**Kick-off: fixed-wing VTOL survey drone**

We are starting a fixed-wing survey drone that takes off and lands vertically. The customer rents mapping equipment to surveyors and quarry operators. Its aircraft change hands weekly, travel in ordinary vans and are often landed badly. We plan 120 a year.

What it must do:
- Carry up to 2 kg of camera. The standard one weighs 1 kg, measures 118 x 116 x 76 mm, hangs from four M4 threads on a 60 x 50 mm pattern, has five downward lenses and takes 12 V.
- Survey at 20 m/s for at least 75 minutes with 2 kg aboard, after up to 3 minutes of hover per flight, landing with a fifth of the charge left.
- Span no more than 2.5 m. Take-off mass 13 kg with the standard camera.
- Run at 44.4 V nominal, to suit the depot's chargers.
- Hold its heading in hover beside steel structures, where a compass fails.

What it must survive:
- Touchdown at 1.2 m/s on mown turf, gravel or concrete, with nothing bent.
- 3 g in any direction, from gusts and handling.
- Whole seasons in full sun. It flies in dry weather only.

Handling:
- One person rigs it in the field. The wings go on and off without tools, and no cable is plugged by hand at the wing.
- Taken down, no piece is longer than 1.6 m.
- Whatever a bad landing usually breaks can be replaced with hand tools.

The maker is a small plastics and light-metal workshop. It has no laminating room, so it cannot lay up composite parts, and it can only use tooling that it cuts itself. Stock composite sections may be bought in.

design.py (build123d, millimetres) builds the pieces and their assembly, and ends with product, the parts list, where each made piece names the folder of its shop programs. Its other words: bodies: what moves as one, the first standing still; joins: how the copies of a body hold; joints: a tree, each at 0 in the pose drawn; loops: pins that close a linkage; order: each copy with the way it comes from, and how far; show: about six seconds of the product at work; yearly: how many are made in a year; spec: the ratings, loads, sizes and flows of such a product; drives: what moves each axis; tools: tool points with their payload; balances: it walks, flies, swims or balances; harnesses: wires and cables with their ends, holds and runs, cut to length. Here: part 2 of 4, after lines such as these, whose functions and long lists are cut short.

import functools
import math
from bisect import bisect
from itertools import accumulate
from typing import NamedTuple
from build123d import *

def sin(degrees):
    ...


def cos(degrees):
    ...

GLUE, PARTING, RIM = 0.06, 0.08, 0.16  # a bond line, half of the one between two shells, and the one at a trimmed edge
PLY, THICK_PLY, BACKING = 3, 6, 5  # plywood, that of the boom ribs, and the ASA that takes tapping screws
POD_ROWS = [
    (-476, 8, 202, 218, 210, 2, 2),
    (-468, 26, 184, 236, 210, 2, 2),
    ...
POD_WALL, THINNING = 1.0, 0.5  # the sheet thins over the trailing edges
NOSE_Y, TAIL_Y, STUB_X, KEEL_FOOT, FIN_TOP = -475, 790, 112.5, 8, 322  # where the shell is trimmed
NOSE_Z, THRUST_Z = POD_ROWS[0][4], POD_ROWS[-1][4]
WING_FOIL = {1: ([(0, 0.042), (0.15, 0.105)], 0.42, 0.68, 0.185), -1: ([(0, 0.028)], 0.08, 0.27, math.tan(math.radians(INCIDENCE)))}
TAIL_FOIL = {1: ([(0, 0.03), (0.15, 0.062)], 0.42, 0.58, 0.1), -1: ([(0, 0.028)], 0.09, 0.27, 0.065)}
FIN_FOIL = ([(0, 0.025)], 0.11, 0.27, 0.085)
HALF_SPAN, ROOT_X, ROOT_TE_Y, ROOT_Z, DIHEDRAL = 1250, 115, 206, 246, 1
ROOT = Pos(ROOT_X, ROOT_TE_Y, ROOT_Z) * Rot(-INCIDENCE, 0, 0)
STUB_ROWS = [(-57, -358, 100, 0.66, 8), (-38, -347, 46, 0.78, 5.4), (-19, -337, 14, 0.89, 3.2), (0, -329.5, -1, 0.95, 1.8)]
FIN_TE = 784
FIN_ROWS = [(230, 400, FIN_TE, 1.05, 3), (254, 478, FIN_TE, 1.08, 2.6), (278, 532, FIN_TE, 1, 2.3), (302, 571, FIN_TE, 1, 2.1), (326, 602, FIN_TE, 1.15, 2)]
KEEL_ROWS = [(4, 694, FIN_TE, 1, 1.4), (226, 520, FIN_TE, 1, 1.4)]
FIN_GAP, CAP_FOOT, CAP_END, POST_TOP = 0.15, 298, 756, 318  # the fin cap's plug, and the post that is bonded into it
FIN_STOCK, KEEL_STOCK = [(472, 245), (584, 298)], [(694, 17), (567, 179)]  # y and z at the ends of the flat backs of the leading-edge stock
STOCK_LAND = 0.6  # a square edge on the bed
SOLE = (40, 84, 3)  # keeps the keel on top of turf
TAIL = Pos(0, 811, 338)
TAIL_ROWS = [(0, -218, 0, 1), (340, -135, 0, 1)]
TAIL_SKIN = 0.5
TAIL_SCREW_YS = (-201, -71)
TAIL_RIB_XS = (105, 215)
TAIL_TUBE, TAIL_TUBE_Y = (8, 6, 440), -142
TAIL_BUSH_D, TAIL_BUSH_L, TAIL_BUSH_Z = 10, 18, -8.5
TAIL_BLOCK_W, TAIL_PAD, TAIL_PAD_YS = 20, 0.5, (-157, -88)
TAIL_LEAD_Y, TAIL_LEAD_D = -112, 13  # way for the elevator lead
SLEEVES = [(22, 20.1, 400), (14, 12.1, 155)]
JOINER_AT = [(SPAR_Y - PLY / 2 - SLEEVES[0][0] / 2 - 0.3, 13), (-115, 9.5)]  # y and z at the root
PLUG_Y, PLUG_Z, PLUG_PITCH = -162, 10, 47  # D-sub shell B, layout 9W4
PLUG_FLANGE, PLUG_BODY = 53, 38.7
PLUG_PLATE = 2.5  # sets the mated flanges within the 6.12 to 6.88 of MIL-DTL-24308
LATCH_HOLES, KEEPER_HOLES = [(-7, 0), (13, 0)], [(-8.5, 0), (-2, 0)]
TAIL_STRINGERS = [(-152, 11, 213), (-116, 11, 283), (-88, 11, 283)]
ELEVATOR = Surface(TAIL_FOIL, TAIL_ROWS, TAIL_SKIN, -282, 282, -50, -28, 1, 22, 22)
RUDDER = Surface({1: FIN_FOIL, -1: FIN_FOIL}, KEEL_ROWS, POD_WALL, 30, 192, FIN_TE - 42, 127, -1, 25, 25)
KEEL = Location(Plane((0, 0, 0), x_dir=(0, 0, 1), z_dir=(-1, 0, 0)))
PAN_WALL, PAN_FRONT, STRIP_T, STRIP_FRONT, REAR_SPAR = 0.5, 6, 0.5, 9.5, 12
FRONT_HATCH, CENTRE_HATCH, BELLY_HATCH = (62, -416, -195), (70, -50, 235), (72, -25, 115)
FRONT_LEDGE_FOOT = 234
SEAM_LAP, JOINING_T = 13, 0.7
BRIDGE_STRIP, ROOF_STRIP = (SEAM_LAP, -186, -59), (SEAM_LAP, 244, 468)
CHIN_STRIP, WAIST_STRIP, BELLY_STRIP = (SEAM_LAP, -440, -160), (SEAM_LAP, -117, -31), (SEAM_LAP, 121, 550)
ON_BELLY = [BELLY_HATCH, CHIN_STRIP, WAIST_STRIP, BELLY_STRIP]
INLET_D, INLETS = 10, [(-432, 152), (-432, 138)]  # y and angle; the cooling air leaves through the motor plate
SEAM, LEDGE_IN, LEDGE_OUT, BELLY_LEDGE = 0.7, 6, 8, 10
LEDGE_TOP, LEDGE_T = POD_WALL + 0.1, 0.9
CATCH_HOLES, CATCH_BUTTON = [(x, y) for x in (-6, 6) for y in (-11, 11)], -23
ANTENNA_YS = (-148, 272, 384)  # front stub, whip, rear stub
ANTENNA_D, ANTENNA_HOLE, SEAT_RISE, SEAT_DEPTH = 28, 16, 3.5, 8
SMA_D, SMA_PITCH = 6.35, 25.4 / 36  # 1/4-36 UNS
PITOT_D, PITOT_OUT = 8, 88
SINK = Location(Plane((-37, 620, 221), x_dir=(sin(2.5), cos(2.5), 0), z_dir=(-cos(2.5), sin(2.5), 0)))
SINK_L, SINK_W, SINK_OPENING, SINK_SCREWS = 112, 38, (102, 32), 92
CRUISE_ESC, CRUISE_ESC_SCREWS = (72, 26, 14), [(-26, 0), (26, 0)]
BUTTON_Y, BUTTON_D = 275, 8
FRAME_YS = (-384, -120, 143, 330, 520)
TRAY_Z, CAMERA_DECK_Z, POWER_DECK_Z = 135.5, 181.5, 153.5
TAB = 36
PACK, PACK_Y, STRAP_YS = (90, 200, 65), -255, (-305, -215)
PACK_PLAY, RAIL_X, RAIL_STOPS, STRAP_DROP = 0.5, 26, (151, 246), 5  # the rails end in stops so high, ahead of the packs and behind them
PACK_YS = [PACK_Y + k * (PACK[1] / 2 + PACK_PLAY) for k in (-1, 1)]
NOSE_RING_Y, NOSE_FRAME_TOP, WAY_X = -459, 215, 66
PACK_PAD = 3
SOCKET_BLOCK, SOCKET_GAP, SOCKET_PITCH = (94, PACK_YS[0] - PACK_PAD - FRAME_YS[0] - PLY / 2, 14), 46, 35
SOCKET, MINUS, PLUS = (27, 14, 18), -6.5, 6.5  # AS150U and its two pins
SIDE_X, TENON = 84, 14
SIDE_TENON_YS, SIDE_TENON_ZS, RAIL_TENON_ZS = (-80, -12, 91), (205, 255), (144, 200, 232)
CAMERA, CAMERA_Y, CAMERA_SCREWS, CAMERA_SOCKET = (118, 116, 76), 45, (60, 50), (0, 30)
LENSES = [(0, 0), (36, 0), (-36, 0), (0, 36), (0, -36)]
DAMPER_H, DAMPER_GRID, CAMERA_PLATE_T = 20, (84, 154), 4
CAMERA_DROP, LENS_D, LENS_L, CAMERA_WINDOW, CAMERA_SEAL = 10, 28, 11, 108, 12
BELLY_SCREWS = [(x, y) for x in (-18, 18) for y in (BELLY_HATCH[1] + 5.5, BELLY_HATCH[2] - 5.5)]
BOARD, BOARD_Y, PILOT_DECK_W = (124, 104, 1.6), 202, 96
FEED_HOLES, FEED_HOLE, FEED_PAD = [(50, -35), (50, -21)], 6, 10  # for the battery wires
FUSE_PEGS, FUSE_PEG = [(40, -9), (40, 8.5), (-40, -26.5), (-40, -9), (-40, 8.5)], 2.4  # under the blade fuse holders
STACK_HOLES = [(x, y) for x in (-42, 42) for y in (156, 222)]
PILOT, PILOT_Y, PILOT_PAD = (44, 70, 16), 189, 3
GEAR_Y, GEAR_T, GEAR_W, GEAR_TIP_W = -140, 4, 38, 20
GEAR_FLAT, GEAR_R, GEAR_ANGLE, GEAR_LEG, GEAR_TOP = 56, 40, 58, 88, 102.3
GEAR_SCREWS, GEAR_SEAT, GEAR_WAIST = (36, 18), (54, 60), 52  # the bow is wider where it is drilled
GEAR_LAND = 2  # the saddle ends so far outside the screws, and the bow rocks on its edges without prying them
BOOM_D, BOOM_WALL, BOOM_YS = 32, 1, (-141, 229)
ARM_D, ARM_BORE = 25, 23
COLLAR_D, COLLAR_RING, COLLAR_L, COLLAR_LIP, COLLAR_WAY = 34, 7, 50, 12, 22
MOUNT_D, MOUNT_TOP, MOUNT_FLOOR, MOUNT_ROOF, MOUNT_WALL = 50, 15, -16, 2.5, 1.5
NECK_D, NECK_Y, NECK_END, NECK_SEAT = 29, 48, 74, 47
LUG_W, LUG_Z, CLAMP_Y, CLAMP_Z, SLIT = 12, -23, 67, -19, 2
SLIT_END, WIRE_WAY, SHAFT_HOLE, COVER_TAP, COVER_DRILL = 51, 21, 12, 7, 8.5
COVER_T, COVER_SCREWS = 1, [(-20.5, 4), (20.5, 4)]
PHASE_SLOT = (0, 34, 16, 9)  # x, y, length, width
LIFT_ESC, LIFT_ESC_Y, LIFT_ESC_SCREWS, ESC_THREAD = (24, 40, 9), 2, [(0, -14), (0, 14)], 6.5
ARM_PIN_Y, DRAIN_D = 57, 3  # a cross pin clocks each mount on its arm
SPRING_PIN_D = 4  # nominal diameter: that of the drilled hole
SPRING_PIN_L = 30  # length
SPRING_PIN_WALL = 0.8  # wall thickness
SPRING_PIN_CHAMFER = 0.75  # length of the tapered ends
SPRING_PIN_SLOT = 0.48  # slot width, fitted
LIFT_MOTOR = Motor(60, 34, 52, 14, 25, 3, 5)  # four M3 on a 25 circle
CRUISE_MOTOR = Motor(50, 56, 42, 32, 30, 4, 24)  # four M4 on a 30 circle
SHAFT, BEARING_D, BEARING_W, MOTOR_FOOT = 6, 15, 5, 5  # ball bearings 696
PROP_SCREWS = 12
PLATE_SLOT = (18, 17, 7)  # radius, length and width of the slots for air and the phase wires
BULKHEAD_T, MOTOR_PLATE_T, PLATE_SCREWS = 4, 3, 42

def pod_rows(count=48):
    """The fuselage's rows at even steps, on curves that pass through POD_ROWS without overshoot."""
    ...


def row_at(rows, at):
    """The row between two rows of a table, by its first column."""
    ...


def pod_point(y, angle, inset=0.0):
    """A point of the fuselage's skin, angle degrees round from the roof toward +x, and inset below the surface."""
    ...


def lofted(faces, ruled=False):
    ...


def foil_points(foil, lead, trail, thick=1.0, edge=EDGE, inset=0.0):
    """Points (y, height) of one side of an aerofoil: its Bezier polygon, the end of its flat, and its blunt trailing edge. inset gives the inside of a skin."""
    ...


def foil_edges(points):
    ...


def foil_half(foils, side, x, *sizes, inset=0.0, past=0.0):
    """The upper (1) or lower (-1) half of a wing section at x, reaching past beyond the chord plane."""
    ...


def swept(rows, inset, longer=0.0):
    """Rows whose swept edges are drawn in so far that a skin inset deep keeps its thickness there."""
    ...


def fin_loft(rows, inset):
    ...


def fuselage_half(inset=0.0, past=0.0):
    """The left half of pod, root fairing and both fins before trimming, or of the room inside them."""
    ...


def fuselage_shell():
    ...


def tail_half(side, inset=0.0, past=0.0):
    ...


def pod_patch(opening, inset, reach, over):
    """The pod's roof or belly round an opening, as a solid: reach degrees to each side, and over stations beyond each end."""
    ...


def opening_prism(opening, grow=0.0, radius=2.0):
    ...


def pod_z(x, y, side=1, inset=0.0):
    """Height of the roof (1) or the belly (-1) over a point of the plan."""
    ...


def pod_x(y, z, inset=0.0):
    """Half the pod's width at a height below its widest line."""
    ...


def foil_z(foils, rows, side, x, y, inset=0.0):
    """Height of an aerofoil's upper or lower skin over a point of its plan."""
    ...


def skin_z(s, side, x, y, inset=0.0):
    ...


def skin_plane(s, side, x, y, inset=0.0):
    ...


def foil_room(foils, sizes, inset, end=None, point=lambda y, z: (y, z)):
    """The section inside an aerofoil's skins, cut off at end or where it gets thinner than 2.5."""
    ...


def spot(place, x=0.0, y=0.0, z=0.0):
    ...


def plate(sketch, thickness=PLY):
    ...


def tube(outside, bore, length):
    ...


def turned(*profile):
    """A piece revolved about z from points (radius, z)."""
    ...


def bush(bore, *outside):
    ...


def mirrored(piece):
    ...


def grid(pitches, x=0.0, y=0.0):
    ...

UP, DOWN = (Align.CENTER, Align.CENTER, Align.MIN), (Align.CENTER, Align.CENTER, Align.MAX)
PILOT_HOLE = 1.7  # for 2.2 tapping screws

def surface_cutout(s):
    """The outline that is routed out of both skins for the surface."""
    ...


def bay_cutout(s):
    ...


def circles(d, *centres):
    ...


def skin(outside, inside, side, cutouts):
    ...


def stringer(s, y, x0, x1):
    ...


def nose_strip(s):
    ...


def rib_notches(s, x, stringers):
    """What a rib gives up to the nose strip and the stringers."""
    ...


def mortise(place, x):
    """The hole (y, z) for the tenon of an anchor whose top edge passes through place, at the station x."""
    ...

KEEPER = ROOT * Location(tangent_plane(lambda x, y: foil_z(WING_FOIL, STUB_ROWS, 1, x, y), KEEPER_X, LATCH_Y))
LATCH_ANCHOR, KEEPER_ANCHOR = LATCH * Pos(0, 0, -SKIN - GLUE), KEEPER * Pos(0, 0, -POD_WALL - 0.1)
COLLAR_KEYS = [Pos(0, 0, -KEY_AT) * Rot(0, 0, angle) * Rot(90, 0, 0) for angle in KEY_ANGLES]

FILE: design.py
COLLAR_SHANK, ARM_SEAT = BOOM_D - 2 * BOOM_WALL - 0.1, ARM_D + 0.1
COLLAR_END = COLLAR_RING - COLLAR_L
COLLAR_OUTSIDE = [(COLLAR_SHANK / 2 - 0.5, COLLAR_END), (COLLAR_SHANK / 2, COLLAR_END + 0.5), (COLLAR_SHANK / 2, 0), (COLLAR_D / 2, 0), (COLLAR_D / 2, COLLAR_RING - 1)]
COLLAR_HEAD = [(COLLAR_D / 2 - 1, COLLAR_RING), COLLAR_OUTSIDE[-1]]
COLLAR_BORE = [(ARM_SEAT / 2 + 0.5, COLLAR_RING), (ARM_SEAT / 2, COLLAR_RING - 0.5), (ARM_SEAT / 2, COLLAR_END + COLLAR_LIP), (COLLAR_WAY / 2, COLLAR_END + COLLAR_LIP),
               (COLLAR_WAY / 2, COLLAR_END)]


def make_collar():
    with BuildPart() as collar:
        add(turned(*COLLAR_BORE, *COLLAR_OUTSIDE, COLLAR_HEAD[0]))
        with Locations(*COLLAR_KEYS):
            Cylinder(2, COLLAR_D / 2, align=UP, mode=Mode.SUBTRACT)
    return collar.part


def arm_tube(length):
    with BuildPart() as arm:
        add(tube(ARM_D, ARM_BORE, length))
        with Locations((0, 0, length + NECK_SEAT - ARM_PIN_Y)):
            Cylinder(SPRING_PIN_D / 2, 2 * ARM_D, rotation=(0, 90, 0), mode=Mode.SUBTRACT)
    return arm.part


def make_spring_pin_pin():
    with BuildPart() as pin:
        with Locations((0, 0, -SPRING_PIN_L / 2)):
            Cylinder(SPRING_PIN_D / 2, SPRING_PIN_L)
            chamfer(pin.edges().filter_by(GeomType.CIRCLE), SPRING_PIN_CHAMFER, 0.5 * SPRING_PIN_WALL)
            Cylinder(SPRING_PIN_D / 2 - SPRING_PIN_WALL, SPRING_PIN_L, mode=Mode.SUBTRACT)
        with Locations((0, -SPRING_PIN_D / 2, -SPRING_PIN_L / 2)):
            Box(SPRING_PIN_SLOT, SPRING_PIN_D, SPRING_PIN_L, mode=Mode.SUBTRACT)
    return pin.part


def teardrop(inset=0.0, corner=0.0):
    """The motor mount's plan: round under the motor, tapering to the neck."""
    radius, end, taper = MOUNT_D / 2 - inset, NECK_Y - 2 * inset, 12
    side = (radius - end * sin(taper)) / cos(taper)
    with BuildSketch(mode=Mode.PRIVATE) as plan:
        with BuildLine():
            nose = CenterArc((0, 0), radius, 180 - taper, 180 + 2 * taper)
            Polyline(nose @ 1, (side, end), (-side, end), nose @ 0)
        make_face()
        if corner:
            fillet(plan.vertices().group_by(Axis.Y)[-1], corner)
    return plan.sketch


def mount_pocket():
    with BuildSketch(mode=Mode.PRIVATE) as pocket:
        add(teardrop(MOUNT_WALL, 4.5))
        for x, y in COVER_SCREWS:
            with Locations((x + math.copysign(5, x), y)):
                SlotCenterToCenter(10, 6, mode=Mode.SUBTRACT)
        offset(amount=-4.4)
        offset(amount=4.4)
    return pocket.sketch


def motor_holes(m):
    return grid((m.circle * cos(45),) * 2)


def make_motor_mount():
    with BuildPart() as mount:
        extrude(Plane.XY.offset(MOUNT_FLOOR) * teardrop(), amount=MOUNT_TOP - MOUNT_FLOOR)
        with BuildSketch(Plane.XZ.offset(-NECK_END)):
            add(neck_outline())
        extrude(amount=NECK_END - NECK_Y)
        extrude(Plane.XY.offset(MOUNT_FLOOR) * mount_pocket(), amount=MOUNT_TOP - MOUNT_ROOF - MOUNT_FLOOR, dir=(0, 0, 1), mode=Mode.SUBTRACT)
        with Locations(Plane((0, NECK_END, 0), z_dir=(0, 1, 0))):
            CounterBoreHole(WIRE_WAY / 2, ARM_SEAT / 2, NECK_END - NECK_SEAT, depth=NECK_END - NECK_SEAT + 4)
            Cone(ARM_SEAT / 2, ARM_SEAT / 2 + 0.4, 0.4, align=DOWN, mode=Mode.SUBTRACT)
        with BuildSketch():
            Circle(SHAFT_HOLE / 2)
            with Locations(*motor_holes(LIFT_MOTOR)):
                Circle(1.7)
            with Locations(PHASE_SLOT[:2]):
                SlotOverall(*PHASE_SLOT[2:])
        extrude(amount=MOUNT_TOP, mode=Mode.SUBTRACT)
        with BuildSketch():
            with Locations((0, NECK_END)):
                SlotCenterToCenter(2 * (NECK_END - SLIT_END), SLIT, rotation=90)
        extrude(amount=LUG_Z, mode=Mode.SUBTRACT)
        with Locations(Plane((0, CLAMP_Y, CLAMP_Z), z_dir=(1, 0, 0))):
            Cylinder(1.7, LUG_W / 2, align=UP, mode=Mode.SUBTRACT)
            Cylinder(1.5, LUG_W / 2, align=DOWN, mode=Mode.SUBTRACT)
        with Locations((0, ARM_PIN_Y)):
            Cylinder(SPRING_PIN_D / 2, 2 * NECK_D, rotation=(0, 90, 0), mode=Mode.SUBTRACT)
        with Locations(*((x, y, MOUNT_FLOOR) for x, y in COVER_SCREWS)):
            Cylinder(1.25, COVER_TAP, align=UP, mode=Mode.SUBTRACT)
            Cylinder(1.025, COVER_DRILL, align=UP, mode=Mode.SUBTRACT)
    return mount.part


def neck_outline():
    with BuildSketch(mode=Mode.PRIVATE) as neck:
        Circle(NECK_D / 2)
        Rectangle(LUG_W, -LUG_Z, align=(Align.CENTER, Align.MAX))
        fillet(neck.vertices().group_by(Axis.Y)[1], 3.2)
    return neck.sketch


def make_mount_cover():  # the lift controller's heat sink
    with BuildSketch() as cover:
        add(teardrop(0.2, 2))
        with Locations(*COVER_SCREWS, *((x, y + LIFT_ESC_Y) for x, y in LIFT_ESC_SCREWS)):
            Circle(1.4, mode=Mode.SUBTRACT)
        with Locations(PHASE_SLOT[:2]):
            Circle(DRAIN_D / 2, mode=Mode.SUBTRACT)
    return plate(cover, COVER_T)


def motor_base(m):
    with BuildPart() as base:
        with BuildSketch():
            Circle(m.bell / 2 - 5)
            with Locations((m.bell / 2 - 4, 0), (4 - m.bell / 2, 0), (0, 4 - m.bell / 2)):
                Circle(m.bell / 6, mode=Mode.SUBTRACT)
            with Locations(*motor_holes(m)):
                Circle(m.thread / 2, mode=Mode.SUBTRACT)
        extrude(amount=MOTOR_FOOT)
        Cylinder(BEARING_D / 2 + 2, m.height - 5, align=UP)
        Hole(BEARING_D / 2 - 1)
        with Locations((0, 0, 0), (0, 0, m.height - 3)):
            Cylinder(BEARING_D / 2, 2 * (BEARING_W + 2), mode=Mode.SUBTRACT)
    return base.part


def motor_stator(m):
    with BuildPart() as stator:
        with Locations((0, 0, m.height / 2 + 1)):
            Cylinder(m.stator / 2, m.stack)
            Cylinder(m.stator / 2 - 1.5, m.stack + 7)
            Cylinder(BEARING_D / 2 + 2, m.height, mode=Mode.SUBTRACT)
            with PolarLocations(m.stator / 2, 12):
                Box(m.stator - 26, 1.6, m.height, mode=Mode.SUBTRACT)
    return stator.part


def motor_bell(m):
    outer, inner, shaft, top = m.bell / 2, m.stator / 2 + 0.3, SHAFT / 2, m.height
    with BuildPart() as bell:
        add(turned((0, 0.6), (shaft + 1, 0.6), (shaft + 1, 1.95), (shaft - 0.02, 1.95), (shaft - 0.02, top - 4.95), (shaft + 1, top - 4.95), (shaft + 1, top - 4.5),
                   (inner, top - 4.5), (inner, MOTOR_FOOT + 1), (outer, MOTOR_FOOT + 1), (outer, top - 4), (outer - 2, top - 2), (11, top - 1), (11, top),
                   (shaft, top), (shaft, top + m.stud - 0.5), (shaft - 0.5, top + m.stud), (0, top + m.stud)))
        with BuildSketch(Plane.XY.offset(top)):
            with PolarLocations((inner + 11) / 2, 6, 30):
                RectangleRounded(inner - 13, m.stator / 4.5, 3)
            if m == LIFT_MOTOR:
                with GridLocations(PROP_SCREWS, 0, 2, 1):
                    Circle(1.5)
        extrude(amount=-4.6, mode=Mode.SUBTRACT)
    return bell.part


BLADE_ROWS = [(0.15, 0.7), (0.25, 0.95), (0.36, 1), (0.5, 0.92), (0.65, 0.77), (0.8, 0.6), (0.92, 0.43), (1, 0.18)]  # share of the radius, of the widest chord


def propeller(diameter, pitch, chord, hub, hand, screws):
    """Two blades that pull their shaft toward +z when they turn anticlockwise (hand 1) or clockwise (-1)."""
    def section(r, z, width, thick, angle):
        plane = Plane((r, 0, z), x_dir=(0, hand * cos(angle), sin(angle)), z_dir=(hand, 0, 0))
        sides = ([plane.from_local_coords((u * width, v * thick)) for u, v in ((0.5, 0), (0.5, 0.7 * side), (-0.1, side), (-0.5, 0.3 * side), (-0.5, 0))] for side in (0.95, -0.65))
        return Face(Wire([Edge.make_bezier(*points) for points in sides]))

    rows = [(share * diameter / 2, width * chord, 4.2 - 3.2 * share) for share, width in BLADE_ROWS]
    blade = lofted([section(9, hub / 2, 13, 0.7 * hub, 0),
                    *(section(r, hub / 2 + 1.5, width, thick, min(math.degrees(math.atan(pitch / (2 * math.pi * r))), 220 * r / diameter)) for r, width, thick in rows)])
    with BuildPart() as prop:
        add([blade, blade.rotate(Axis.Z, 180)])
        Cylinder(12, hub, align=UP)
        Hole(SHAFT / 2 + 0.05)
        if screws:
            with GridLocations(PROP_SCREWS, 0, 2, 1):
                Hole(1.6)
    return prop.part


# ---------------------------------------------------------------- tailplane

def tail_cutouts(side):
    both = [surface_cutout(ELEVATOR), circles(TAIL_BUSH_D + 0.3, *((0, y) for y in TAIL_SCREW_YS))]
    return both + ([bay_cutout(ELEVATOR), circles(TAIL_LEAD_D, (0, TAIL_LEAD_Y))] if side < 0 else [])


def make_tail_upper():
    return skin(tail_half(1), tail_half(1, TAIL_SKIN, 1), 1, tail_cutouts(1))


def make_tail_lower():
    return skin(tail_half(-1), tail_half(-1, TAIL_SKIN, 1), -1, tail_cutouts(-1))


def tail_section(x, inset=GLUE):
    with BuildSketch(mode=Mode.PRIVATE) as rib:
        add(foil_room(TAIL_FOIL, row_at(TAIL_ROWS, x)[1:], TAIL_SKIN + inset, ELEVATOR.hinge_y - REAR_SPAR - PLY / 2 if x < ELEVATOR.x1 else None))
        if x > TAIL_BLOCK_W:
            add(rib_notches(ELEVATOR, x - PLY / 2, TAIL_STRINGERS), mode=Mode.SUBTRACT)
        if x < TAIL_TUBE[2] / 2:
            with Locations((TAIL_TUBE_Y, 0)):
                Circle(TAIL_TUBE[0] / 2 + 0.1, mode=Mode.SUBTRACT)
    return rib


def make_inner_tail_rib():
    return plate(tail_section(TAIL_RIB_XS[0] + PLY / 2))


def make_outer_tail_rib():
    return plate(tail_section(TAIL_RIB_XS[1] + PLY / 2))


def make_tail_end_rib():
    return plate(tail_section(ELEVATOR.x1 + 1.5 * PLY))


def make_tail_stringer_a():
    return stringer(ELEVATOR, *TAIL_STRINGERS[0])


def make_tail_stringer_b():
    return stringer(ELEVATOR, *TAIL_STRINGERS[1])


def make_tail_stringer_c():
    return stringer(ELEVATOR, *TAIL_STRINGERS[2])


def make_tail_nose_strip_left():
    return nose_strip(ELEVATOR)


def make_tail_nose_strip_right():
    return mirrored(nose_strip(ELEVATOR))


def make_tail_block():
    with BuildPart() as block:
        extrude(Plane.YZ * tail_section(TAIL_BLOCK_W / 2).sketch, amount=TAIL_BLOCK_W / 2, both=True)
        with BuildSketch(Plane.YZ):
            with Locations((TAIL_LEAD_Y, -6)):
                RectangleRounded(34, 24, 4)
            with Locations((-170, 0)):
                SlotOverall(38, 13)
        extrude(amount=TAIL_BLOCK_W / 2, both=True, mode=Mode.SUBTRACT)
        with Locations(*((0, y) for y in TAIL_SCREW_YS)):
            Hole(TAIL_BUSH_D / 2 + 0.1)
    return block.part


def make_tail_pad():  # beds the tailplane on the fin cap against rocking
    length = TAIL_PAD_YS[1] - TAIL_PAD_YS[0]
    with BuildSketch() as pad:
        Polygon((-14, 0), (14, 0), (7.5, length), (-7.5, length), align=None)
        SlotCenterToCenter(2 * (TAIL_LEAD_Y - TAIL_PAD_YS[0]), TAIL_LEAD_D, rotation=90, mode=Mode.SUBTRACT)
    return plate(pad, TAIL_PAD)


TAIL_BUSH_BORE = 4.3
TAIL_BUSH_OUTSIDE = [(TAIL_BUSH_D / 2 - 0.5, 0), (TAIL_BUSH_D / 2, 0.5), (TAIL_BUSH_D / 2, TAIL_BUSH_L)]


def make_tail_bush():
    return bush(TAIL_BUSH_BORE, *TAIL_BUSH_OUTSIDE)


# ---------------------------------------------------------------- fuselage

def pod_place(y, angle):
    """On the fuselage's skin, z outward and y aft."""
    aft, around = pod_point(y + 1, angle) - pod_point(y - 1, angle), pod_point(y, angle + 1) - pod_point(y, angle - 1)
    normal = around.cross(aft)
    return Location(Plane(pod_point(y, angle), x_dir=aft.cross(normal), z_dir=normal))


BUTTON = pod_place(BUTTON_Y, 90)
CATCHES = {FRONT_HATCH: pod_place(FRONT_HATCH[1] + 26, 0) * Rot(0, 0, 180), CENTRE_HATCH: pod_place(CENTRE_HATCH[2] - 26, 0)}


def sink_cutout():
    """Seen from the right side, in the keel's frame."""
    with BuildSketch(mode=Mode.PRIVATE) as outline:
        with Locations((SINK.position.Z, SINK.position.Y)):
            RectangleRounded(*SINK_OPENING[::-1], 12)
    return outline.sketch


def side_cutouts(side):
    own = [bay_cutout(RUDDER), circles(BUTTON_D + 0.6, (BUTTON.position.Z, BUTTON_Y))] if side > 0 else [sink_cutout()]
    return [surface_cutout(RUDDER), *own]


@functools.cache
def fuselage_common():
    with BuildPart() as shell:
        add(fuselage_shell())
        add([opening_prism(o) for o in (FRONT_HATCH, CENTRE_HATCH, BELLY_HATCH)], mode=Mode.SUBTRACT)
        with Locations(*((0, y, NOSE_Z) for y in ANTENNA_YS)):
            Cylinder(ANTENNA_HOLE / 2, 120, align=UP, rotation=(0, 0, 180), mode=Mode.SUBTRACT)
        with Locations(*((x, y, GEAR_TOP) for x, y in grid(GEAR_SCREWS, 0, GEAR_Y)[2:])):
            Cylinder(2.25, 12, mode=Mode.SUBTRACT)
        with Locations(*(KEEPER * Pos(hole) for hole in KEEPER_HOLES)):
            Cylinder(1.7, 5, mode=Mode.SUBTRACT)
        with Locations(*(pod_place(*inlet) for inlet in INLETS)):
            Cylinder(INLET_D / 2, 8, mode=Mode.SUBTRACT)
    return shell.part


def fuselage_side(side):
    with BuildPart() as shell:
        add(fuselage_common() if side > 0 else fuselage_common().mirror(Plane.YZ))
        for outline in side_cutouts(side):
            extrude(KEEL * outline, amount=ROOT_X, both=True, mode=Mode.SUBTRACT)
        with Locations(*SHOE_SCREWS):
            Cylinder(1.25, 5, mode=Mode.SUBTRACT)
    return shell.part


def make_fuselage_left():
    return fuselage_side(1)


def make_fuselage_right():
    return fuselage_side(-1)


def cover_holes(opening):
    """Places and diameters of the holes in a hatch."""
    if opening == BELLY_HATCH:
        return [(Pos(x, y, pod_z(x, y, -1)) * Rot(180, 0, 0), 2.5) for x, y in BELLY_SCREWS]
    return [(CATCHES[opening] * Pos(hole), 2.3) for hole in CATCH_HOLES] + [(CATCHES[opening] * Pos(0, CATCH_BUTTON), 7)]


def cover(opening):
    with BuildPart() as hatch:
        add(pod_patch(opening, 0, 80, 2))
        add(opening_prism(opening, -SEAM, 0), mode=Mode.INTERSECT)
        add(pod_patch(opening, POD_WALL, 85, 3), mode=Mode.SUBTRACT)
        for place, d in cover_holes(opening):
            with Locations(place):
                Cylinder(d / 2, 12, mode=Mode.SUBTRACT)
        if opening == BELLY_HATCH:
            extrude(circles(CAMERA_WINDOW, (0, CAMERA_Y)), amount=NOSE_Z, mode=Mode.SUBTRACT)
    return hatch.part


def make_front_hatch():
    return cover(FRONT_HATCH)


def make_centre_hatch():
    return cover(CENTRE_HATCH)


def make_belly_cover():
    return cover(BELLY_HATCH)


def ledge(opening):
    with BuildPart() as frame:
        add(pod_patch(opening, LEDGE_TOP, 85, 2))
        add(opening_prism(opening, LEDGE_OUT, 0), mode=Mode.INTERSECT)
        add(pod_patch(opening, LEDGE_TOP + LEDGE_T, 88, 3), mode=Mode.SUBTRACT)
        add(opening_prism(opening, -LEDGE_IN, 3), mode=Mode.SUBTRACT)
        if opening == FRONT_HATCH:
            split(bisect_by=Plane.XY.offset(FRONT_LEDGE_FOOT))
    return frame.part


def make_front_ledge():
    return ledge(FRONT_HATCH)


def make_centre_ledge():
    return ledge(CENTRE_HATCH)


def joining_strip(patch):
    with BuildPart() as strip:
        add(pod_patch(patch, LEDGE_TOP, 85, 2))
        add(opening_prism(patch, 0, 0), mode=Mode.INTERSECT)
        add(pod_patch(patch, LEDGE_TOP + JOINING_T, 88, 3), mode=Mode.SUBTRACT)
        for y in strip_holes(patch):
            with Locations((0, y, NOSE_Z)):
                Cylinder(ANTENNA_HOLE / 2 + 0.5, 120, align=UP, mode=Mode.SUBTRACT)
    return strip.part


def strip_holes(patch):
    return [y for y in ANTENNA_YS if patch[1] < y < patch[2] and patch not in ON_BELLY]


def make_bridge_strip():
    return joining_strip(BRIDGE_STRIP)


def make_roof_strip():
    return joining_strip(ROOF_STRIP)


def make_chin_strip():
    return joining_strip(CHIN_STRIP)


def make_waist_strip():
    return joining_strip(WAIST_STRIP)


def make_belly_strip():
    return joining_strip(BELLY_STRIP)


def make_belly_frame():
    with BuildPart() as frame:
        add(pod_patch(BELLY_HATCH, LEDGE_TOP, 85, 2))
        add(opening_prism(BELLY_HATCH, 5, 12), mode=Mode.INTERSECT)
        add(pod_patch(BELLY_HATCH, POD_WALL + 1.8, 88, 3), mode=Mode.SUBTRACT)
        with Locations(*((x, y, pod_z(x, y, -1) + 2) for x, y in BELLY_SCREWS)):
            Cylinder(3.5, 5.5, align=UP)
            Cylinder(PILOT_HOLE / 2, 14, mode=Mode.SUBTRACT)
        add(opening_prism(BELLY_HATCH, -BELLY_LEDGE, 3), mode=Mode.SUBTRACT)
    return frame.part


def make_hatch_tongue():  # hooks under the ledge
    with BuildPart() as tongue:
        with BuildSketch(Plane.YZ):
            Polygon((-8, 0), (-8, -2), (4, -3.8), (14, -3.8), (14, -2.6), (12, -1.7), (7, -1.7), (7, 0), align=None)
        extrude(amount=10, both=True)
    return tongue.part


def hatch_latch(drop, grip):
    with BuildPart() as latch:
        with BuildSketch(Plane.XY.offset(-drop)):
            RectangleRounded(17, 28, 2.5)
            with Locations(*CATCH_HOLES):
                Circle(1, mode=Mode.SUBTRACT)
        extrude(amount=-6)
        with BuildSketch(Plane.YZ):  # rocker and spring bolt with its lead-in
            Polygon((CATCH_BUTTON - 4, -3.1), (CATCH_BUTTON - 4, -7), (18, -7), (22.5, -grip - 0.5), (22.5, -grip), (0, -grip), (0, -3.1), align=None)
        extrude(amount=3.5, both=True)
        with Locations((0, CATCH_BUTTON, -4)):
            Cylinder(3, 6, align=UP)
    return latch.part


def seat_top(y):
    return Pos(0, y, pod_z(0, y) + SEAT_RISE)


def antenna_seat(y):
    roof = Plane(seat_top(y).inverse() * pod_place(y, 0))
    with BuildPart() as seat:
        Cylinder(ANTENNA_D / 2, SEAT_DEPTH, align=DOWN)
        chamfer(seat.edges().sort_by(Axis.Z)[-1], 0.5)
        split(bisect_by=roof.offset(0.1))
        with Locations(roof):  # clears the seam of the halves
            Box(2.4, 2 * ANTENNA_D, 1.4, mode=Mode.SUBTRACT)
        Cylinder(ANTENNA_HOLE / 2 - 0.1, SEAT_DEPTH, align=DOWN)
        Hole(SMA_D / 2 + 0.1)
    return seat.part


def make_front_antenna_seat():
    return antenna_seat(ANTENNA_YS[0])


def make_whip_seat():
    return antenna_seat(ANTENNA_YS[1])


def make_rear_antenna_seat():
    return antenna_seat(ANTENNA_YS[2])

def make_antenna_socket():  # SMA bulkhead jack
    with BuildPart() as jack:
        with BuildSketch(Plane.XY.offset(-SEAT_DEPTH)):
            RegularPolygon(4.5, 6, major_radius=False)
        extrude(amount=-2)
        with Locations((0, 0, -SEAT_DEPTH)):
            Cylinder(SMA_D / 2, SEAT_DEPTH + 6, align=UP)
            Cylinder(2, 8, align=DOWN)
    return jack.part


def make_stub_antenna():
    with BuildPart() as antenna:
        add(turned((SMA_D / 2, 0), (ANTENNA_D / 2, 0), (ANTENNA_D / 2, 16), (12, 24), (11.5, 56), (0, 56), (0, 7), (SMA_D / 2, 7)))
        fillet(antenna.edges().filter_by(GeomType.CIRCLE).sort_by(Axis.Z)[-1], 5)
    return antenna.part


def make_whip_antenna():
    with BuildPart() as antenna:
        add(turned((SMA_D / 2, 0), (6.5, 0), (6.5, 16), (5.5, 20), (5.5, 120), (4, 215), (0, 215), (0, 7), (SMA_D / 2, 7)))
        fillet(antenna.edges().filter_by(GeomType.CIRCLE).sort_by(Axis.Z)[-1], 3)
    return antenna.part


NOSE_BUSH_BORE = PITOT_D + 0.1
NOSE_BUSH_OUTSIDE = [(6.5, -18), (7, -17.5), (7, 0), (10, 0), (10, 0.6)]
NOSE_BUSH_HEAD = [(5.5, 2.5), NOSE_BUSH_OUTSIDE[-1]]


def make_nose_bush():
    return bush(NOSE_BUSH_BORE, *NOSE_BUSH_OUTSIDE, NOSE_BUSH_HEAD[0])


def make_pitot():
    with BuildPart() as pitot:
        add(turned((0, -24), (PITOT_D / 2, -24), (PITOT_D / 2, PITOT_OUT - 3), (2, PITOT_OUT + 2), (1, PITOT_OUT + 2), (1, -10), (0, -10)))
        with Locations((0, 0, PITOT_OUT - 30)):
            Cylinder(0.5, PITOT_D, rotation=(0, 90, 0), mode=Mode.SUBTRACT)
        with Locations((2.4, 0, -24), (-2.4, 0, -24)):
            Cylinder(1.2, 5, align=DOWN)
    return pitot.part


def fin_plug(rows, z0, z1, end):
    """What slides straight into a fin's open end, between two heights."""
    return lofted([foil_room(RUDDER.foils, row_at(swept(rows, POD_WALL + 1), z0)[1:], POD_WALL + FIN_GAP, end, lambda y, x: (x, y, z)) for z in (z0, z1)], True)


def fin_outline(rows, z, height):
    sides = [[(side * h, y, height) for y, h in foil_points(FIN_FOIL, *row_at(rows, z)[1:])] for side in (1, -1)]
    return Face(Wire([*foil_edges(sides[0])[:2], Edge.make_line(sides[0][-2], sides[1][-2]), *foil_edges(sides[1])[1::-1]]))


@functools.cache
def fin_room(keel):
    """What fits inside the fin or the keel."""
    with BuildPart(mode=Mode.PRIVATE) as room:
        add(fin_loft(KEEL_ROWS if keel else FIN_ROWS, POD_WALL + FIN_GAP))
        mirror(about=Plane.YZ)
    return room.part


def stock_place(ends):
    """The own frame of a leading edge's stock: on its flat back, z ahead."""
    a, b = (Vector(0, *point) for point in ends)
    return Location(Plane(a, x_dir=b - a, z_dir=Vector(1, 0, 0).cross(b - a)))


def edge_stock(ends):  # both halves lap on it
    (y0, z0), (y1, z1) = ends
    box = Solid.make_box(60, abs(y1 - y0) + 20, z1 - z0 - RIM, Plane((-30, min(y0, y1 - 20), z0)))
    with BuildPart() as stock:
        add((fin_room(ends == KEEL_STOCK) & box).moved(stock_place(ends).inverse()))
        split(bisect_by=Plane.XY.offset(STOCK_LAND))
        extrude(stock.faces().filter_by(Plane.XY), STOCK_LAND - GLUE)
    return stock.part


def make_fin_stock():
    return edge_stock(FIN_STOCK)


def make_keel_stock():
    return edge_stock(KEEL_STOCK)


def make_fin_cap():  # the tailplane's saddle
    seats = [spot(TAIL, 0, y, TAIL_BUSH_Z) for y in TAIL_SCREW_YS]
    with BuildPart() as cap:
        extrude(fin_outline(FIN_ROWS, FIN_TOP, FIN_TOP + RIM), amount=11, dir=(0, 0, 1))
        with Locations((0, seats[1].Y, FIN_TOP + RIM)):
            Cylinder(7.5, 11, align=UP)
        extrude(TAIL * foil_half(TAIL_FOIL, -1, *TAIL_ROWS[0], inset=-TAIL_PAD, past=5), amount=30, both=True, mode=Mode.SUBTRACT)
        with Locations((0, seats[1].Y + 10, FIN_TOP + 1.6)):
            Box(40, 60, 20, align=(Align.CENTER, Align.MIN, Align.MIN), mode=Mode.SUBTRACT)
        add(fin_room(False) & Solid.make_box(60, CAP_END, FIN_TOP + 1 - CAP_FOOT, Plane((-30, 0, CAP_FOOT))))
        with Locations((0, RUDDER.hinge_y - REAR_SPAR, POST_TOP + FIN_GAP)):
            Box(60, PLY + 2 * FIN_GAP, 40, align=DOWN, mode=Mode.SUBTRACT)
        with BuildSketch(Plane.XY.offset(POST_TOP - 4)):
            with Locations((0, seats[0].Y + 16)):
                SlotOverall(64, 18, rotation=90)
        extrude(amount=-40, mode=Mode.SUBTRACT)
        with Locations(*seats):
            Cylinder(TAIL_BUSH_D / 2 + 0.2, 10, align=UP, mode=Mode.SUBTRACT)
            Cylinder(TAIL_BUSH_D / 2 - 0.25, 5, align=DOWN)
            Hole(2.5)
        with BuildSketch(Plane.XY.offset(FIN_TOP)):
            with Locations((0, TAIL.position.Y + TAIL_LEAD_Y - 28)):
                SlotOverall(80, TAIL_LEAD_D, rotation=90)
        extrude(amount=40, both=True, mode=Mode.SUBTRACT)
    return cap.part


# Two from each side, past each other
SHOE_SCREWS = [KEEL * Location(skin_plane(RUDDER, -side, 11.5, y)) * Rot(90 + 90 * side, 0, 0) for side, y in ((1, 718), (1, 734), (-1, 726), (-1, 742))]


def make_keel_shoe():
    with BuildPart() as shoe:
        add(lofted([fin_outline(KEEL_ROWS, z, z) for z in (0, KEEL_FOOT - RIM)], True))
        add(fin_plug(KEEL_ROWS, KEEL_FOOT - 1, KEEL_FOOT + 7, FIN_TE - 20))
        with BuildSketch():
            with Locations((0, (KEEL_ROWS[0][1] + FIN_TE) / 2)):
                SlotOverall(SOLE[1], SOLE[0], rotation=90)
        extrude(amount=SOLE[2])
        with Locations(*SHOE_SCREWS):
            Cylinder(PILOT_HOLE / 2, 14, mode=Mode.SUBTRACT)
    return shoe.part


def make_fin_post():
    y = RUDDER.hinge_y - REAR_SPAR + PLY / 2
    keel = skin_z(RUDDER, 1, RUDDER.x0, y, POD_WALL + GLUE)
    fin = foil_z(RUDDER.foils, FIN_ROWS, 1, FIN_ROWS[3][0], y, POD_WALL + 0.15)
    edge = [(KEEL_FOOT + 8, keel), (THRUST_Z, keel), (FIN_ROWS[2][0], fin), (POST_TOP, fin)]
    with BuildSketch() as post:
        Polygon(*((z, -half) for z, half in edge), *edge[::-1], align=None)
    return plate(post)


def make_keel_rib():  # closes the fin beside the rudder
    edge = [(y, skin_z(RUDDER, 1, RUDDER.x0, y, POD_WALL + GLUE)) for y in (RUDDER.hinge_y - REAR_SPAR + PLY / 2, FIN_TE - 11)]
    with BuildSketch() as rib:
        Polygon(*((y, -half) for y, half in edge), *edge[::-1], align=None)
    return plate(rib)


def pod_section(y, thickness=PLY, inset=POD_WALL + GLUE):
    """The outline (x, z) of a frame that fits the pod at y."""
    middle = row_at(pod_rows(), y)[4]
    points = [min((pod_point(y + k * thickness / 2, angle, inset) for k in (-1, 1)), key=lambda p: math.hypot(p.X, p.Z - middle)) for angle in range(360, 0, -10)]
    return Face(Wire([Edge.make_spline([(p.X, p.Z) for p in points], periodic=True)]))


def frame(y, top, decks, windows, tenons=()):
    with BuildSketch() as outline:
        add(pod_section(y))
        with Locations((0, top)):
            Rectangle(300, 200, align=(Align.CENTER, Align.MIN), mode=Mode.SUBTRACT)
        for z in decks:
            with Locations((0, z)):
                Rectangle(TAB + 0.2, PLY + 0.2, mode=Mode.SUBTRACT)
        for x, z in tenons:
            with Locations((x, z), (-x, z)):
                Rectangle(PLY + 0.2, TENON + 0.2, mode=Mode.SUBTRACT)
        for patch, side in ((BRIDGE_STRIP, 1), (ROOF_STRIP, 1), (CHIN_STRIP, -1), (BELLY_STRIP, -1)):
            if patch[1] < y < patch[2]:
                floor = side * min(side * pod_z(SEAM_LAP, y + k * PLY / 2, side, LEDGE_TOP + JOINING_T + 0.2) for k in (-1, 1))
                with Locations((0, floor + 5 * side)):
                    Rectangle(300, 10, mode=Mode.SUBTRACT)
        for x, z, width, height, radius in windows:
            with Locations((x, z)):
                RectangleRounded(width, height, radius, mode=Mode.SUBTRACT)
    return plate(outline)


def make_nose_ring():  # steadies the inner end of the nose bush
    with BuildSketch() as outline:
        add(pod_section(NOSE_RING_Y))
        with Locations((0, NOSE_Z)):
            Circle(NOSE_BUSH_OUTSIDE[1][0] + 0.1, mode=Mode.SUBTRACT)
    return plate(outline)


def make_nose_frame():
    return frame(FRAME_YS[0], NOSE_FRAME_TOP, [], [(x, 178, 38, 36, 14) for x in (-44, 44)] + [(0, 159, 30, 32, 12)], [(RAIL_X, RAIL_TENON_ZS[0])])


def make_main_frame():
    windows = [(0, 243, 32, 96, 14), (0, 148, 32, 46, 14), *((k * 55, 237, 40, 84, 16) for k in (-1, 1)), *((k * 58, 155, 46, 32, 14) for k in (-1, 1))]
    return frame(FRAME_YS[1], FIN_TOP, [CAMERA_DECK_Z], windows, [*((RAIL_X, z) for z in RAIL_TENON_ZS[1:]), *((SIDE_X, z) for z in SIDE_TENON_ZS)])


def make_bay_frame():
    return frame(FRAME_YS[2], 189, [CAMERA_DECK_Z, POWER_DECK_Z], [(x, 160, 46, 36, 14) for x in (-52, 52)] + [(0, 132, 60, 22, 10)])


def make_rear_frame():
    return frame(FRAME_YS[3], FIN_TOP, [POWER_DECK_Z], [(0, 206, 116, 80, 34)])


def make_tail_frame():
    return frame(FRAME_YS[4], FIN_TOP, [], [(0, 212, 62, 56, 24)])


def deck(front, rear, edge, windows, holes=(), d=3.4):
    """A shelf between two frames, with a tab into each; edge lists its half width at front and rear."""
    y0, y1 = front + PLY / 2, rear - PLY / 2
    side = [(TAB / 2, y0 - PLY), (TAB / 2, y0), (edge[0], y0), *edge[1:-1], (edge[-1], y1), (TAB / 2, y1), (TAB / 2, y1 + PLY)]
    with BuildSketch() as outline:
        Polygon(*side, *((-x, y) for x, y in side[::-1]), align=None)
        with Locations(*((k * (TAB / 2 + 1.2), y) for k in (-1, 1) for y in (y0, y1))):  # corner reliefs
            Circle(1.6, mode=Mode.SUBTRACT)
        for x, y, width, length, radius in windows:
            with Locations((x, y)):
                RectangleRounded(width, length, radius, mode=Mode.SUBTRACT)
        for hole in holes:
            with Locations(hole):
                Circle(d / 2, mode=Mode.SUBTRACT)
    return plate(outline)


def make_battery_tray():  # lies on the rails, between their stops
    side = [(44, PACK_YS[0] + 0.2), (54, -335), (75, -200), (75, PACK_YS[1] - 0.2)]
    with BuildSketch() as outline:
        Polygon(*side, *((-x, y) for x, y in side[::-1]), align=None)
        with Locations(*((k * (PACK[0] / 2 + 1.5), y) for k in (-1, 1) for y in STRAP_YS)):
            RectangleRounded(4, 24, 1.5, mode=Mode.SUBTRACT)
        with Locations((0, PACK_Y)):
            with GridLocations(0, 60, 1, 3):
                RectangleRounded(34, 48, 12, mode=Mode.SUBTRACT)
    return plate(outline)


def make_battery_rail():  # bedded on the belly and the gear block; its ends stop the packs, and the straps pass through it
    front, rear, block = FRAME_YS[0] + PLY / 2, FRAME_YS[1] - PLY / 2, 2 * GEAR_Y - FRAME_YS[1] + 1
    belly = [(y, pod_z(RAIL_X + PLY / 2, y, -1, POD_WALL + GLUE)) for y in (front + (block - front) * k / 10 for k in range(11))]
    with BuildSketch() as outline:
        with BuildLine():
            Spline(*belly)
            Polyline(belly[-1], (block, GEAR_BLOCK_TOP), (rear, GEAR_BLOCK_TOP), (rear, RAIL_STOPS[1]), (PACK_YS[1] + 4, RAIL_STOPS[1]), (PACK_YS[1], RAIL_STOPS[1] - 8),
                     (PACK_YS[1], TRAY_Z - PLY / 2), (PACK_YS[0], TRAY_Z - PLY / 2), (PACK_YS[0], RAIL_STOPS[0]), (front, RAIL_STOPS[0]), belly[0])
        make_face()
        with Locations(*zip((front, rear, rear), RAIL_TENON_ZS)):
            Rectangle(2 * PLY, TENON)
        with Locations(*((y, TRAY_Z - PLY / 2 - STRAP_DROP - 0.75) for y in STRAP_YS)):
            SlotOverall(24, 3, mode=Mode.SUBTRACT)
    return plate(outline)


TIE_X, TIE_YS = 72, (-38, 118)


def make_camera_deck():  # bonded to both walls
    ties = [(side * TIE_X + k * 6, y, 3.2, 7, 1.5) for side in (-1, 1) for k in (-1, 1) for y in TIE_YS]
    mortises = [(side * SIDE_X, y, PLY + 0.2, TENON + 0.4, 0.1) for side in (-1, 1) for y in SIDE_TENON_YS]
    windows = [(0, CAMERA_Y, CAMERA[0] + 8, CAMERA[1] + 8, 10), (0, -80, CAMERA[0] + 22, 50, 16)]
    front, rear = FRAME_YS[1] + PLY / 2, FRAME_YS[2] - PLY / 2
    wall = [(pod_x(y, CAMERA_DECK_Z - PLY / 2, POD_WALL + GLUE), y) for y in (front + (rear - front) * k / 10 for k in range(11))]
    return deck(*FRAME_YS[1:3], [wall[0][0], *wall[1:-1], wall[-1][0]], windows + ties + mortises, grid(DAMPER_GRID, 0, CAMERA_Y), 4.5)


def make_side_frame():  # hangs main frame and camera deck on both wing sleeves, and closes a box with deck and wall
    front, rear, foot = FRAME_YS[1] + PLY / 2, FRAME_YS[2] - PLY / 2, CAMERA_DECK_Z + PLY / 2
    roof = [(y, pod_z(SIDE_X + PLY / 2, y, 1, POD_WALL + GLUE)) for y in (rear + (front - rear) * k / 12 for k in range(13))]
    with BuildSketch() as outline:
        with BuildLine():
            Spline(*roof)
            Polyline(roof[-1], (front, foot), (rear, foot), roof[0])
        make_face()
        with Locations(*((y, foot) for y in SIDE_TENON_YS)):
            Rectangle(TENON, 2 * PLY)
        with Locations(*((front, z) for z in SIDE_TENON_ZS)):
            Rectangle(2 * PLY, TENON)
        for (outside, _, _), centre in zip(SLEEVES, JOINER_AT):
            with Locations(tuple(spot(ROOT, 0, *centre))[1:]):
                Circle(outside / 2 + 0.1, mode=Mode.SUBTRACT)
        add(mortise(KEEPER_ANCHOR, SIDE_X), mode=Mode.SUBTRACT)
        for y, z, *sizes in [(-71, 235, 66, 76, 22), (47, 258, 48, 20, 8), (16, 216, 68, 42, 16), (96, 216, 62, 42, 16)]:
            with Locations((y, z)):
                RectangleRounded(*sizes, mode=Mode.SUBTRACT)
    return plate(outline)


def make_socket_block():  # holds both battery sockets under the front hatch and stops the upper pack
    with BuildPart() as block:
        with BuildSketch():
            RectangleRounded(*SOCKET_BLOCK[:2], 2)
            with GridLocations(SOCKET_GAP, 0, 2, 1):
                RectangleRounded(SOCKET[0] + 0.6, SOCKET[1] + 0.6, 1.5, mode=Mode.SUBTRACT)
                with GridLocations(SOCKET_PITCH, 0, 2, 1):
                    Circle(PILOT_HOLE / 2, mode=Mode.SUBTRACT)
        extrude(amount=-SOCKET_BLOCK[2])
    return block.part


def make_pack_pad():  # between the socket block and the upper pack
    with BuildSketch() as pad:
        RectangleRounded(PACK[0] - 4, SOCKET_BLOCK[2], 2)
    return plate(pad, PACK_PAD)


def make_power_deck():
    return deck(*FRAME_YS[2:4], [56, (54, 250), 40], [(0, 200, 56, 80, 16)], STACK_HOLES)


def make_pilot_deck():
    with BuildSketch() as outline:
        with Locations((0, PILOT_Y)):
            RectangleRounded(PILOT_DECK_W, 78, 6)
            with GridLocations(PILOT_DECK_W, 0, 2, 1):
                RectangleRounded(34, 52, 5, mode=Mode.SUBTRACT)
        with Locations(*STACK_HOLES):
            Circle(1.7, mode=Mode.SUBTRACT)
    return plate(outline)


def make_camera_plate():
    with BuildSketch() as outline:
        RectangleRounded(DAMPER_GRID[0] + 20, DAMPER_GRID[1] + 20, 10)
        RectangleRounded(36, 110, 12, mode=Mode.SUBTRACT)
        with Locations(*grid(DAMPER_GRID), *grid(CAMERA_SCREWS)):
            Circle(2.25, mode=Mode.SUBTRACT)
    return plate(outline, CAMERA_PLATE_T)


def make_stub_rib():
    with BuildSketch() as rib:
        add(foil_room(WING_FOIL, row_at(swept(STUB_ROWS, POD_WALL), STUB_X - ROOT_X)[1:], POD_WALL + 0.1, -12))
        for k, (outside, _, _) in enumerate(SLEEVES):
            with Locations(JOINER_AT[k]):
                Circle(outside / 2 + 0.1, mode=Mode.SUBTRACT)
        with Locations((PLUG_Y, PLUG_Z)):
            RectangleRounded(PLUG_FLANGE + 2, 13, 2, mode=Mode.SUBTRACT)
        add(mortise(ROOT.inverse() * KEEPER_ANCHOR, STUB_X - ROOT_X - PLY / 2), mode=Mode.SUBTRACT)
    return plate(rib)


def make_connector_plate():  # tapped M3 for the D-sub's flange
    with BuildSketch() as outline:
        RectangleRounded(PLUG_FLANGE + 9, 19, 4)
        RectangleRounded(PLUG_BODY + 2.2, 10.6, 3, mode=Mode.SUBTRACT)
        with GridLocations(PLUG_PITCH, 0, 2, 1):
            Circle(1.5, mode=Mode.SUBTRACT)
    return plate(outline, PLUG_PLATE)


def make_bulkhead():
    with BuildSketch() as outline:
        add(pod_section(TAIL_Y - BULKHEAD_T / 2, BULKHEAD_T))
        with Locations((0, THRUST_Z)):
            Circle(23, mode=Mode.SUBTRACT)
            with Locations(*grid((PLATE_SCREWS,) * 2)):
                Circle(1.5, mode=Mode.SUBTRACT)
    return plate(outline, BULKHEAD_T)


def make_motor_plate():
    with BuildSketch() as outline:
        RectangleRounded(2 * POD_ROWS[-1][1], 2 * POD_ROWS[-1][1], 19)
        Circle(SHAFT_HOLE / 2, mode=Mode.SUBTRACT)
        with Locations(*grid((PLATE_SCREWS,) * 2)):
            Circle(1.7, mode=Mode.SUBTRACT)
        with Locations(*motor_holes(CRUISE_MOTOR)):
            Circle(2.25, mode=Mode.SUBTRACT)
        with PolarLocations(PLATE_SLOT[0], 4):
            SlotOverall(*PLATE_SLOT[1:], rotation=90, mode=Mode.SUBTRACT)
    return plate(outline, MOTOR_PLATE_T)


def edging(length, width, height):  # lines a slot that wires pass
    with BuildPart() as liner:
        with BuildSketch():
            SlotOverall(length, width)
            SlotOverall(length - 1.2, width - 1.2, mode=Mode.SUBTRACT)
        extrude(amount=-height)
    return liner.part


def make_sink_seat():
    with BuildPart() as seat:
        with BuildSketch():
            RectangleRounded(SINK_L, SINK_W + 2, 16)
        extrude(amount=-8)
        add(fuselage_half().mirror(Plane.YZ).moved(SINK.inverse() * Pos(-GLUE, 0, 0)), mode=Mode.SUBTRACT)
        with BuildSketch():
            RectangleRounded(SINK_OPENING[0] - 1, SINK_OPENING[1] - 0.6, 12)
        extrude(amount=-8)
        with BuildSketch():
            RectangleRounded(76, 28, 3)
            with GridLocations(SINK_SCREWS, 0, 2, 1):
                Circle(1.15)
        extrude(amount=-8, mode=Mode.SUBTRACT)
    return seat.part


SINK_BASE, SINK_H, SINK_GROOVE, SINK_PITCH = 2, 12, 6, 7.5


def make_heat_sink():
    with BuildPart() as sink:
        with BuildSketch():
            RectangleRounded(SINK_L - 2, SINK_W, 15)
            with GridLocations(SINK_SCREWS, 0, 2, 1):
                Circle(1.6, mode=Mode.SUBTRACT)
            with Locations(*CRUISE_ESC_SCREWS):
                Circle(1.6, mode=Mode.SUBTRACT)
        extrude(amount=SINK_H)
        with BuildSketch(Plane.XY.offset(SINK_BASE)):
            with GridLocations(0, SINK_PITCH, 1, 3):
                Rectangle(SINK_L, SINK_GROOVE)
            with GridLocations(0, 4 * SINK_PITCH + SINK_GROOVE / 2, 1, 2):
                Rectangle(SINK_L, 1.5 * SINK_GROOVE)
        extrude(amount=SINK_H, mode=Mode.SUBTRACT)
    return sink.part


GEAR_TIP = Pos(GEAR_FLAT, 0, -GEAR_T - GEAR_R) * Rot(0, GEAR_ANGLE, 0) * Pos(GEAR_LEG, 0, GEAR_R + GEAR_T / 2)
GEAR_CHEEK = [(0, -GEAR_SEAT[1] / 2), (GEAR_SEAT[0] / 2, -GEAR_SEAT[1] / 2), (GEAR_WAIST, -GEAR_W / 2)]


def make_gear_bow():
    with BuildPart() as bow:
        Box(GEAR_FLAT, GEAR_W, GEAR_T, align=(Align.MIN, Align.CENTER, Align.MAX))
        revolve(bow.faces().sort_by(Axis.X)[-1], Axis((GEAR_FLAT, 0, -GEAR_T - GEAR_R), (0, 1, 0)), GEAR_ANGLE)
        with BuildSketch():
            Polygon(*GEAR_CHEEK, *((x, -y) for x, y in GEAR_CHEEK[::-1]), align=None)
        extrude(amount=-GEAR_T)
        with BuildSketch(Plane(GEAR_TIP)):
            Polygon((-GEAR_LEG, -GEAR_W / 2), (0, -GEAR_TIP_W / 2), (0, GEAR_TIP_W / 2), (-GEAR_LEG, GEAR_W / 2), align=None)
        extrude(amount=GEAR_T / 2, both=True)
        mirror(about=Plane.YZ)
        with Locations(*grid(GEAR_SCREWS)):
            Hole(2.25)
    return bow.part


def make_gear_foot():
    radius = GEAR_TOP + GEAR_TIP.position.Z
    with BuildPart() as foot:
        with BuildSketch(Plane.XZ):
            Circle(radius)
            Rectangle(12, 2 * radius, align=(Align.MAX, Align.CENTER))
        extrude(amount=GEAR_TIP_W / 2 + 3.5, both=True)
        add(make_gear_bow().moved(GEAR_TIP.inverse()), mode=Mode.SUBTRACT)
    return foot.part


GEAR_BLOCK_TOP = 116


def make_gear_block():
    with BuildPart() as block:
        with BuildSketch(Plane.XZ.offset(-FRAME_YS[1] + PLY / 2)):
            add(pod_section(GEAR_Y, 2 * (FRAME_YS[1] - GEAR_Y)))
            with Locations((0, GEAR_BLOCK_TOP)):
                Rectangle(70, 20, align=(Align.CENTER, Align.MAX), mode=Mode.INTERSECT)
        extrude(amount=2 * (FRAME_YS[1] - GEAR_Y) - PLY)
        with Locations(*grid(GEAR_SCREWS, 0, GEAR_Y)):
            Cylinder(2.5, GEAR_BLOCK_TOP, align=UP, mode=Mode.SUBTRACT)
        with BuildSketch():
            with Locations((0, GEAR_Y)):
                RectangleRounded(20, 25, 4)
        extrude(amount=GEAR_BLOCK_TOP, mode=Mode.SUBTRACT)
    return block.part


def make_gear_saddle():  # a solid seat between the round belly and the flat bow
    with BuildPart() as saddle:
        with BuildSketch():
            RectangleRounded(GEAR_SCREWS[0] + 2 * GEAR_LAND, GEAR_SEAT[1], 3)
            with GridLocations(GEAR_SCREWS[0] + GEAR_LAND, GEAR_SCREWS[1], 2, 2):
                SlotCenterToCenter(GEAR_LAND, 4.5, mode=Mode.SUBTRACT)
        extrude(amount=5)
        with BuildSketch(Plane.XZ):
            with Locations((0, -GEAR_TOP)):
                add(pod_section(GEAR_Y, 0, -0.1))
            with Locations((0, pod_z(0, GEAR_Y, -1) - GEAR_TOP)):  # clears the seam of the halves
                Rectangle(2.4, 1.4)
        extrude(amount=GEAR_SEAT[1], both=True, mode=Mode.SUBTRACT)
    return saddle.part


# ---------------------------------------------------------------- equipment

def make_power_board():
    with BuildPart() as board:
        with BuildSketch():
            Rectangle(*BOARD[:2])
            with Locations(*((x, y - BOARD_Y) for x, y in STACK_HOLES)):
                Circle(1.6, mode=Mode.SUBTRACT)
            with Locations(*FEED_HOLES):
                Circle(FEED_HOLE / 2, mode=Mode.SUBTRACT)
            with Locations(*FUSE_PEGS):
                Circle(FUSE_PEG / 2, mode=Mode.SUBTRACT)
        extrude(amount=BOARD[2])
    return board.part


def make_pilot_pad():
    with BuildSketch() as pad:
        RectangleRounded(PILOT[0] - 4, PILOT[1] - 4, 4)
    return plate(pad, PILOT_PAD)


def case(sizes, sockets=(), radius=3):
    """A bought unit's case, with JST GH sockets (x, y, pins) in its top."""
    with BuildPart() as unit:
        with BuildSketch():
            RectangleRounded(*sizes[:2], radius)
        extrude(amount=sizes[2])
        chamfer(unit.edges().group_by(Axis.Z)[-1], 0.8)
        for x, y, pins in sockets:
            with Locations((x, y, sizes[2])):
                Box(1.25 * pins + 1.7, 4.6, 6.4, mode=Mode.SUBTRACT)
    return unit.part


def controller(sizes, screws, thread):
    """A speed controller, with tapped holes in its aluminium base."""
    with BuildPart() as unit:
        add(case(sizes))
        with Locations(*screws):
            Cylinder(thread / 2, ESC_THREAD, align=UP, mode=Mode.SUBTRACT)
    return unit.part


def make_air_sensor():
    with BuildPart() as sensor:
        add(case((24, 10, 24), [(0, 0, 4)], 2))
        with Locations(Plane.XZ.offset(5)):
            with Locations((-3.5, 16), (3.5, 16)):
                Cylinder(1.2, 5, align=UP)
    return sensor.part


def make_camera():
    with BuildPart() as camera:
        add(case(CAMERA, radius=10))
        with Locations((*CAMERA_SOCKET, CAMERA[2])):  # JST PH 4
            Box(10.2, 4.9, 9.4, mode=Mode.SUBTRACT)
        with Locations(*LENSES):
            Cylinder(LENS_D / 2, LENS_L, align=DOWN)
        with Locations(*((x, y, -LENS_L) for x, y in LENSES)):
            Cone(11, 8, 3, align=UP, mode=Mode.SUBTRACT)
        with Locations(*((x, y, CAMERA[2]) for x, y in grid(CAMERA_SCREWS))):
            Hole(2, 9)
    return camera.part


def make_camera_seal():  # closes the belly round the lenses and lets the camera sway
    with BuildSketch() as seal:
        Circle(CAMERA[1] / 2)
        with Locations(*LENSES):
            Circle(LENS_D / 2, mode=Mode.SUBTRACT)
    return plate(seal, CAMERA_SEAL)


PACK_LEAD = (PACK[0] / 2 + 4, -PACK[1] / 2 + 22, 0)  # the leads leave forward, flat along the side


def make_battery():
    with BuildPart() as pack:
        Box(*PACK)
        fillet(pack.edges(), 4)
        with Locations(PACK_LEAD):
            Box(8, 16, 22, align=(Align.CENTER, Align.MIN, Align.CENTER))
        with Locations(*(Rot(0, turn, 0) * Pos(0, 0, PACK[2] / 2) for turn in (0, 180))):  # a webbing handle lies flush in each broad face
            Box(44, 110, 3, align=DOWN, mode=Mode.SUBTRACT)
            Box(20, 110, 1.2, align=DOWN)
    return pack.part


def make_strap():
    height = 2 * PACK[2] + PLY + STRAP_DROP
    with BuildSketch() as loop:
        RectangleRounded(PACK[0] + 3, height + 3, 2)
        Rectangle(PACK[0], height, mode=Mode.SUBTRACT)
    return plate(loop, 20)


def make_battery_socket():  # AS150U, with a panel flange
    with BuildPart() as socket:
        with BuildSketch():
            SlotOverall(SOCKET_PITCH + 8, SOCKET[1] + 4)
            with GridLocations(SOCKET_PITCH, 0, 2, 1):
                Circle(1.4, mode=Mode.SUBTRACT)
        extrude(amount=2.5)
        Box(*SOCKET, align=DOWN)
        fillet(socket.edges().filter_by(Axis.Z).group_by(Axis.Z)[0], 1.5)
        with Locations((0, 0, 2.5)):
            Box(25.2, 12.2, 14.2, align=DOWN, mode=Mode.SUBTRACT)
        with Locations((MINUS, 0, 2), (PLUS, 0, 2)):
            Cylinder(3.5, 14, align=DOWN)
    return socket.part


# ---------------------------------------------------------------- standard parts

def screw(d, length, head, height, dome, key):
    with BuildPart() as part:
        add(turned((0, -length), (0.39 * d, -length), (d / 2, 0.12 * d - length), (d / 2, 0), (head / 2, 0), (head / 2, height), (0, height)))
        fillet(part.edges().filter_by(GeomType.CIRCLE).sort_by(Axis.Z)[-1], dome * height)
        with BuildSketch(Plane.XY.offset(height)):
            if key:
                RegularPolygon(key / 2, 6, major_radius=False)
            else:
                Rectangle(d, d / 4)
                Rectangle(d / 4, d)
        extrude(amount=-0.6 * height, mode=Mode.SUBTRACT)
    return part.part


def button_screw(d, length):  # ISO 7380
    return screw(d, length, 1.9 * d, 0.55 * d, 0.84, {2.5: 1.5, 3: 2, 4: 2.5}[d])


def cap_screw(length):  # ISO 4762 M3
    return screw(3, length, 5.5, 3, 0.1, 2.5)


def pan_screw(d, length):  # ISO 7045 and tapping screws
    return screw(d, length, *{2: (4, 1.6), 2.2: (4.2, 1.8), 2.9: (5.6, 2.4)}[d], 0.5, 0)


def hexagon(flats, height, bore, stud=0):
    with BuildPart() as part:
        with BuildSketch():
            RegularPolygon(flats / 2, 6, major_radius=False)
        extrude(amount=height)
        with Locations((0, 0, height)):
            Hole(bore / 2, 8 if stud else None)
        if stud:
            Cylinder(bore / 2, stud, align=DOWN)
    return part.part


def make_pusher_nut():  # ISO 7040 M6
    with BuildPart() as nut:
        add([hexagon(10, 5.2, SHAFT), tube(9.2, SHAFT, 7)])
    return nut.part


# ---------------------------------------------------------------- where the pieces go

OVER, ROUND, UNDERSIDE = Rot(0, 180, 0), Rot(0, 0, 180), Rot(180, 0, 0)
ACROSS, UPRIGHT = Location(Plane.YZ), Location(Plane.XZ)


def other(place):
    """The same place on the right side of the aircraft."""
    p = Plane(place)
    return Location(Plane((-p.origin.X, p.origin.Y, p.origin.Z), x_dir=(p.x_dir.X, -p.x_dir.Y, -p.x_dir.Z), z_dir=(-p.z_dir.X, p.z_dir.Y, p.z_dir.Z)))


def pair(place, turn=Location()):
    return [place, other(place) * turn]


def each(places, *offsets):
    return [place * offset for place in places for offset in offsets]


def at(points, z=0.0, turn=Location()):
    return [Pos(x, y, z) * turn for x, y in points]


def two(pitch):
    return [(-pitch / 2, 0), (pitch / 2, 0)]


def copies(piece, places):
    return [place * piece for place in places]
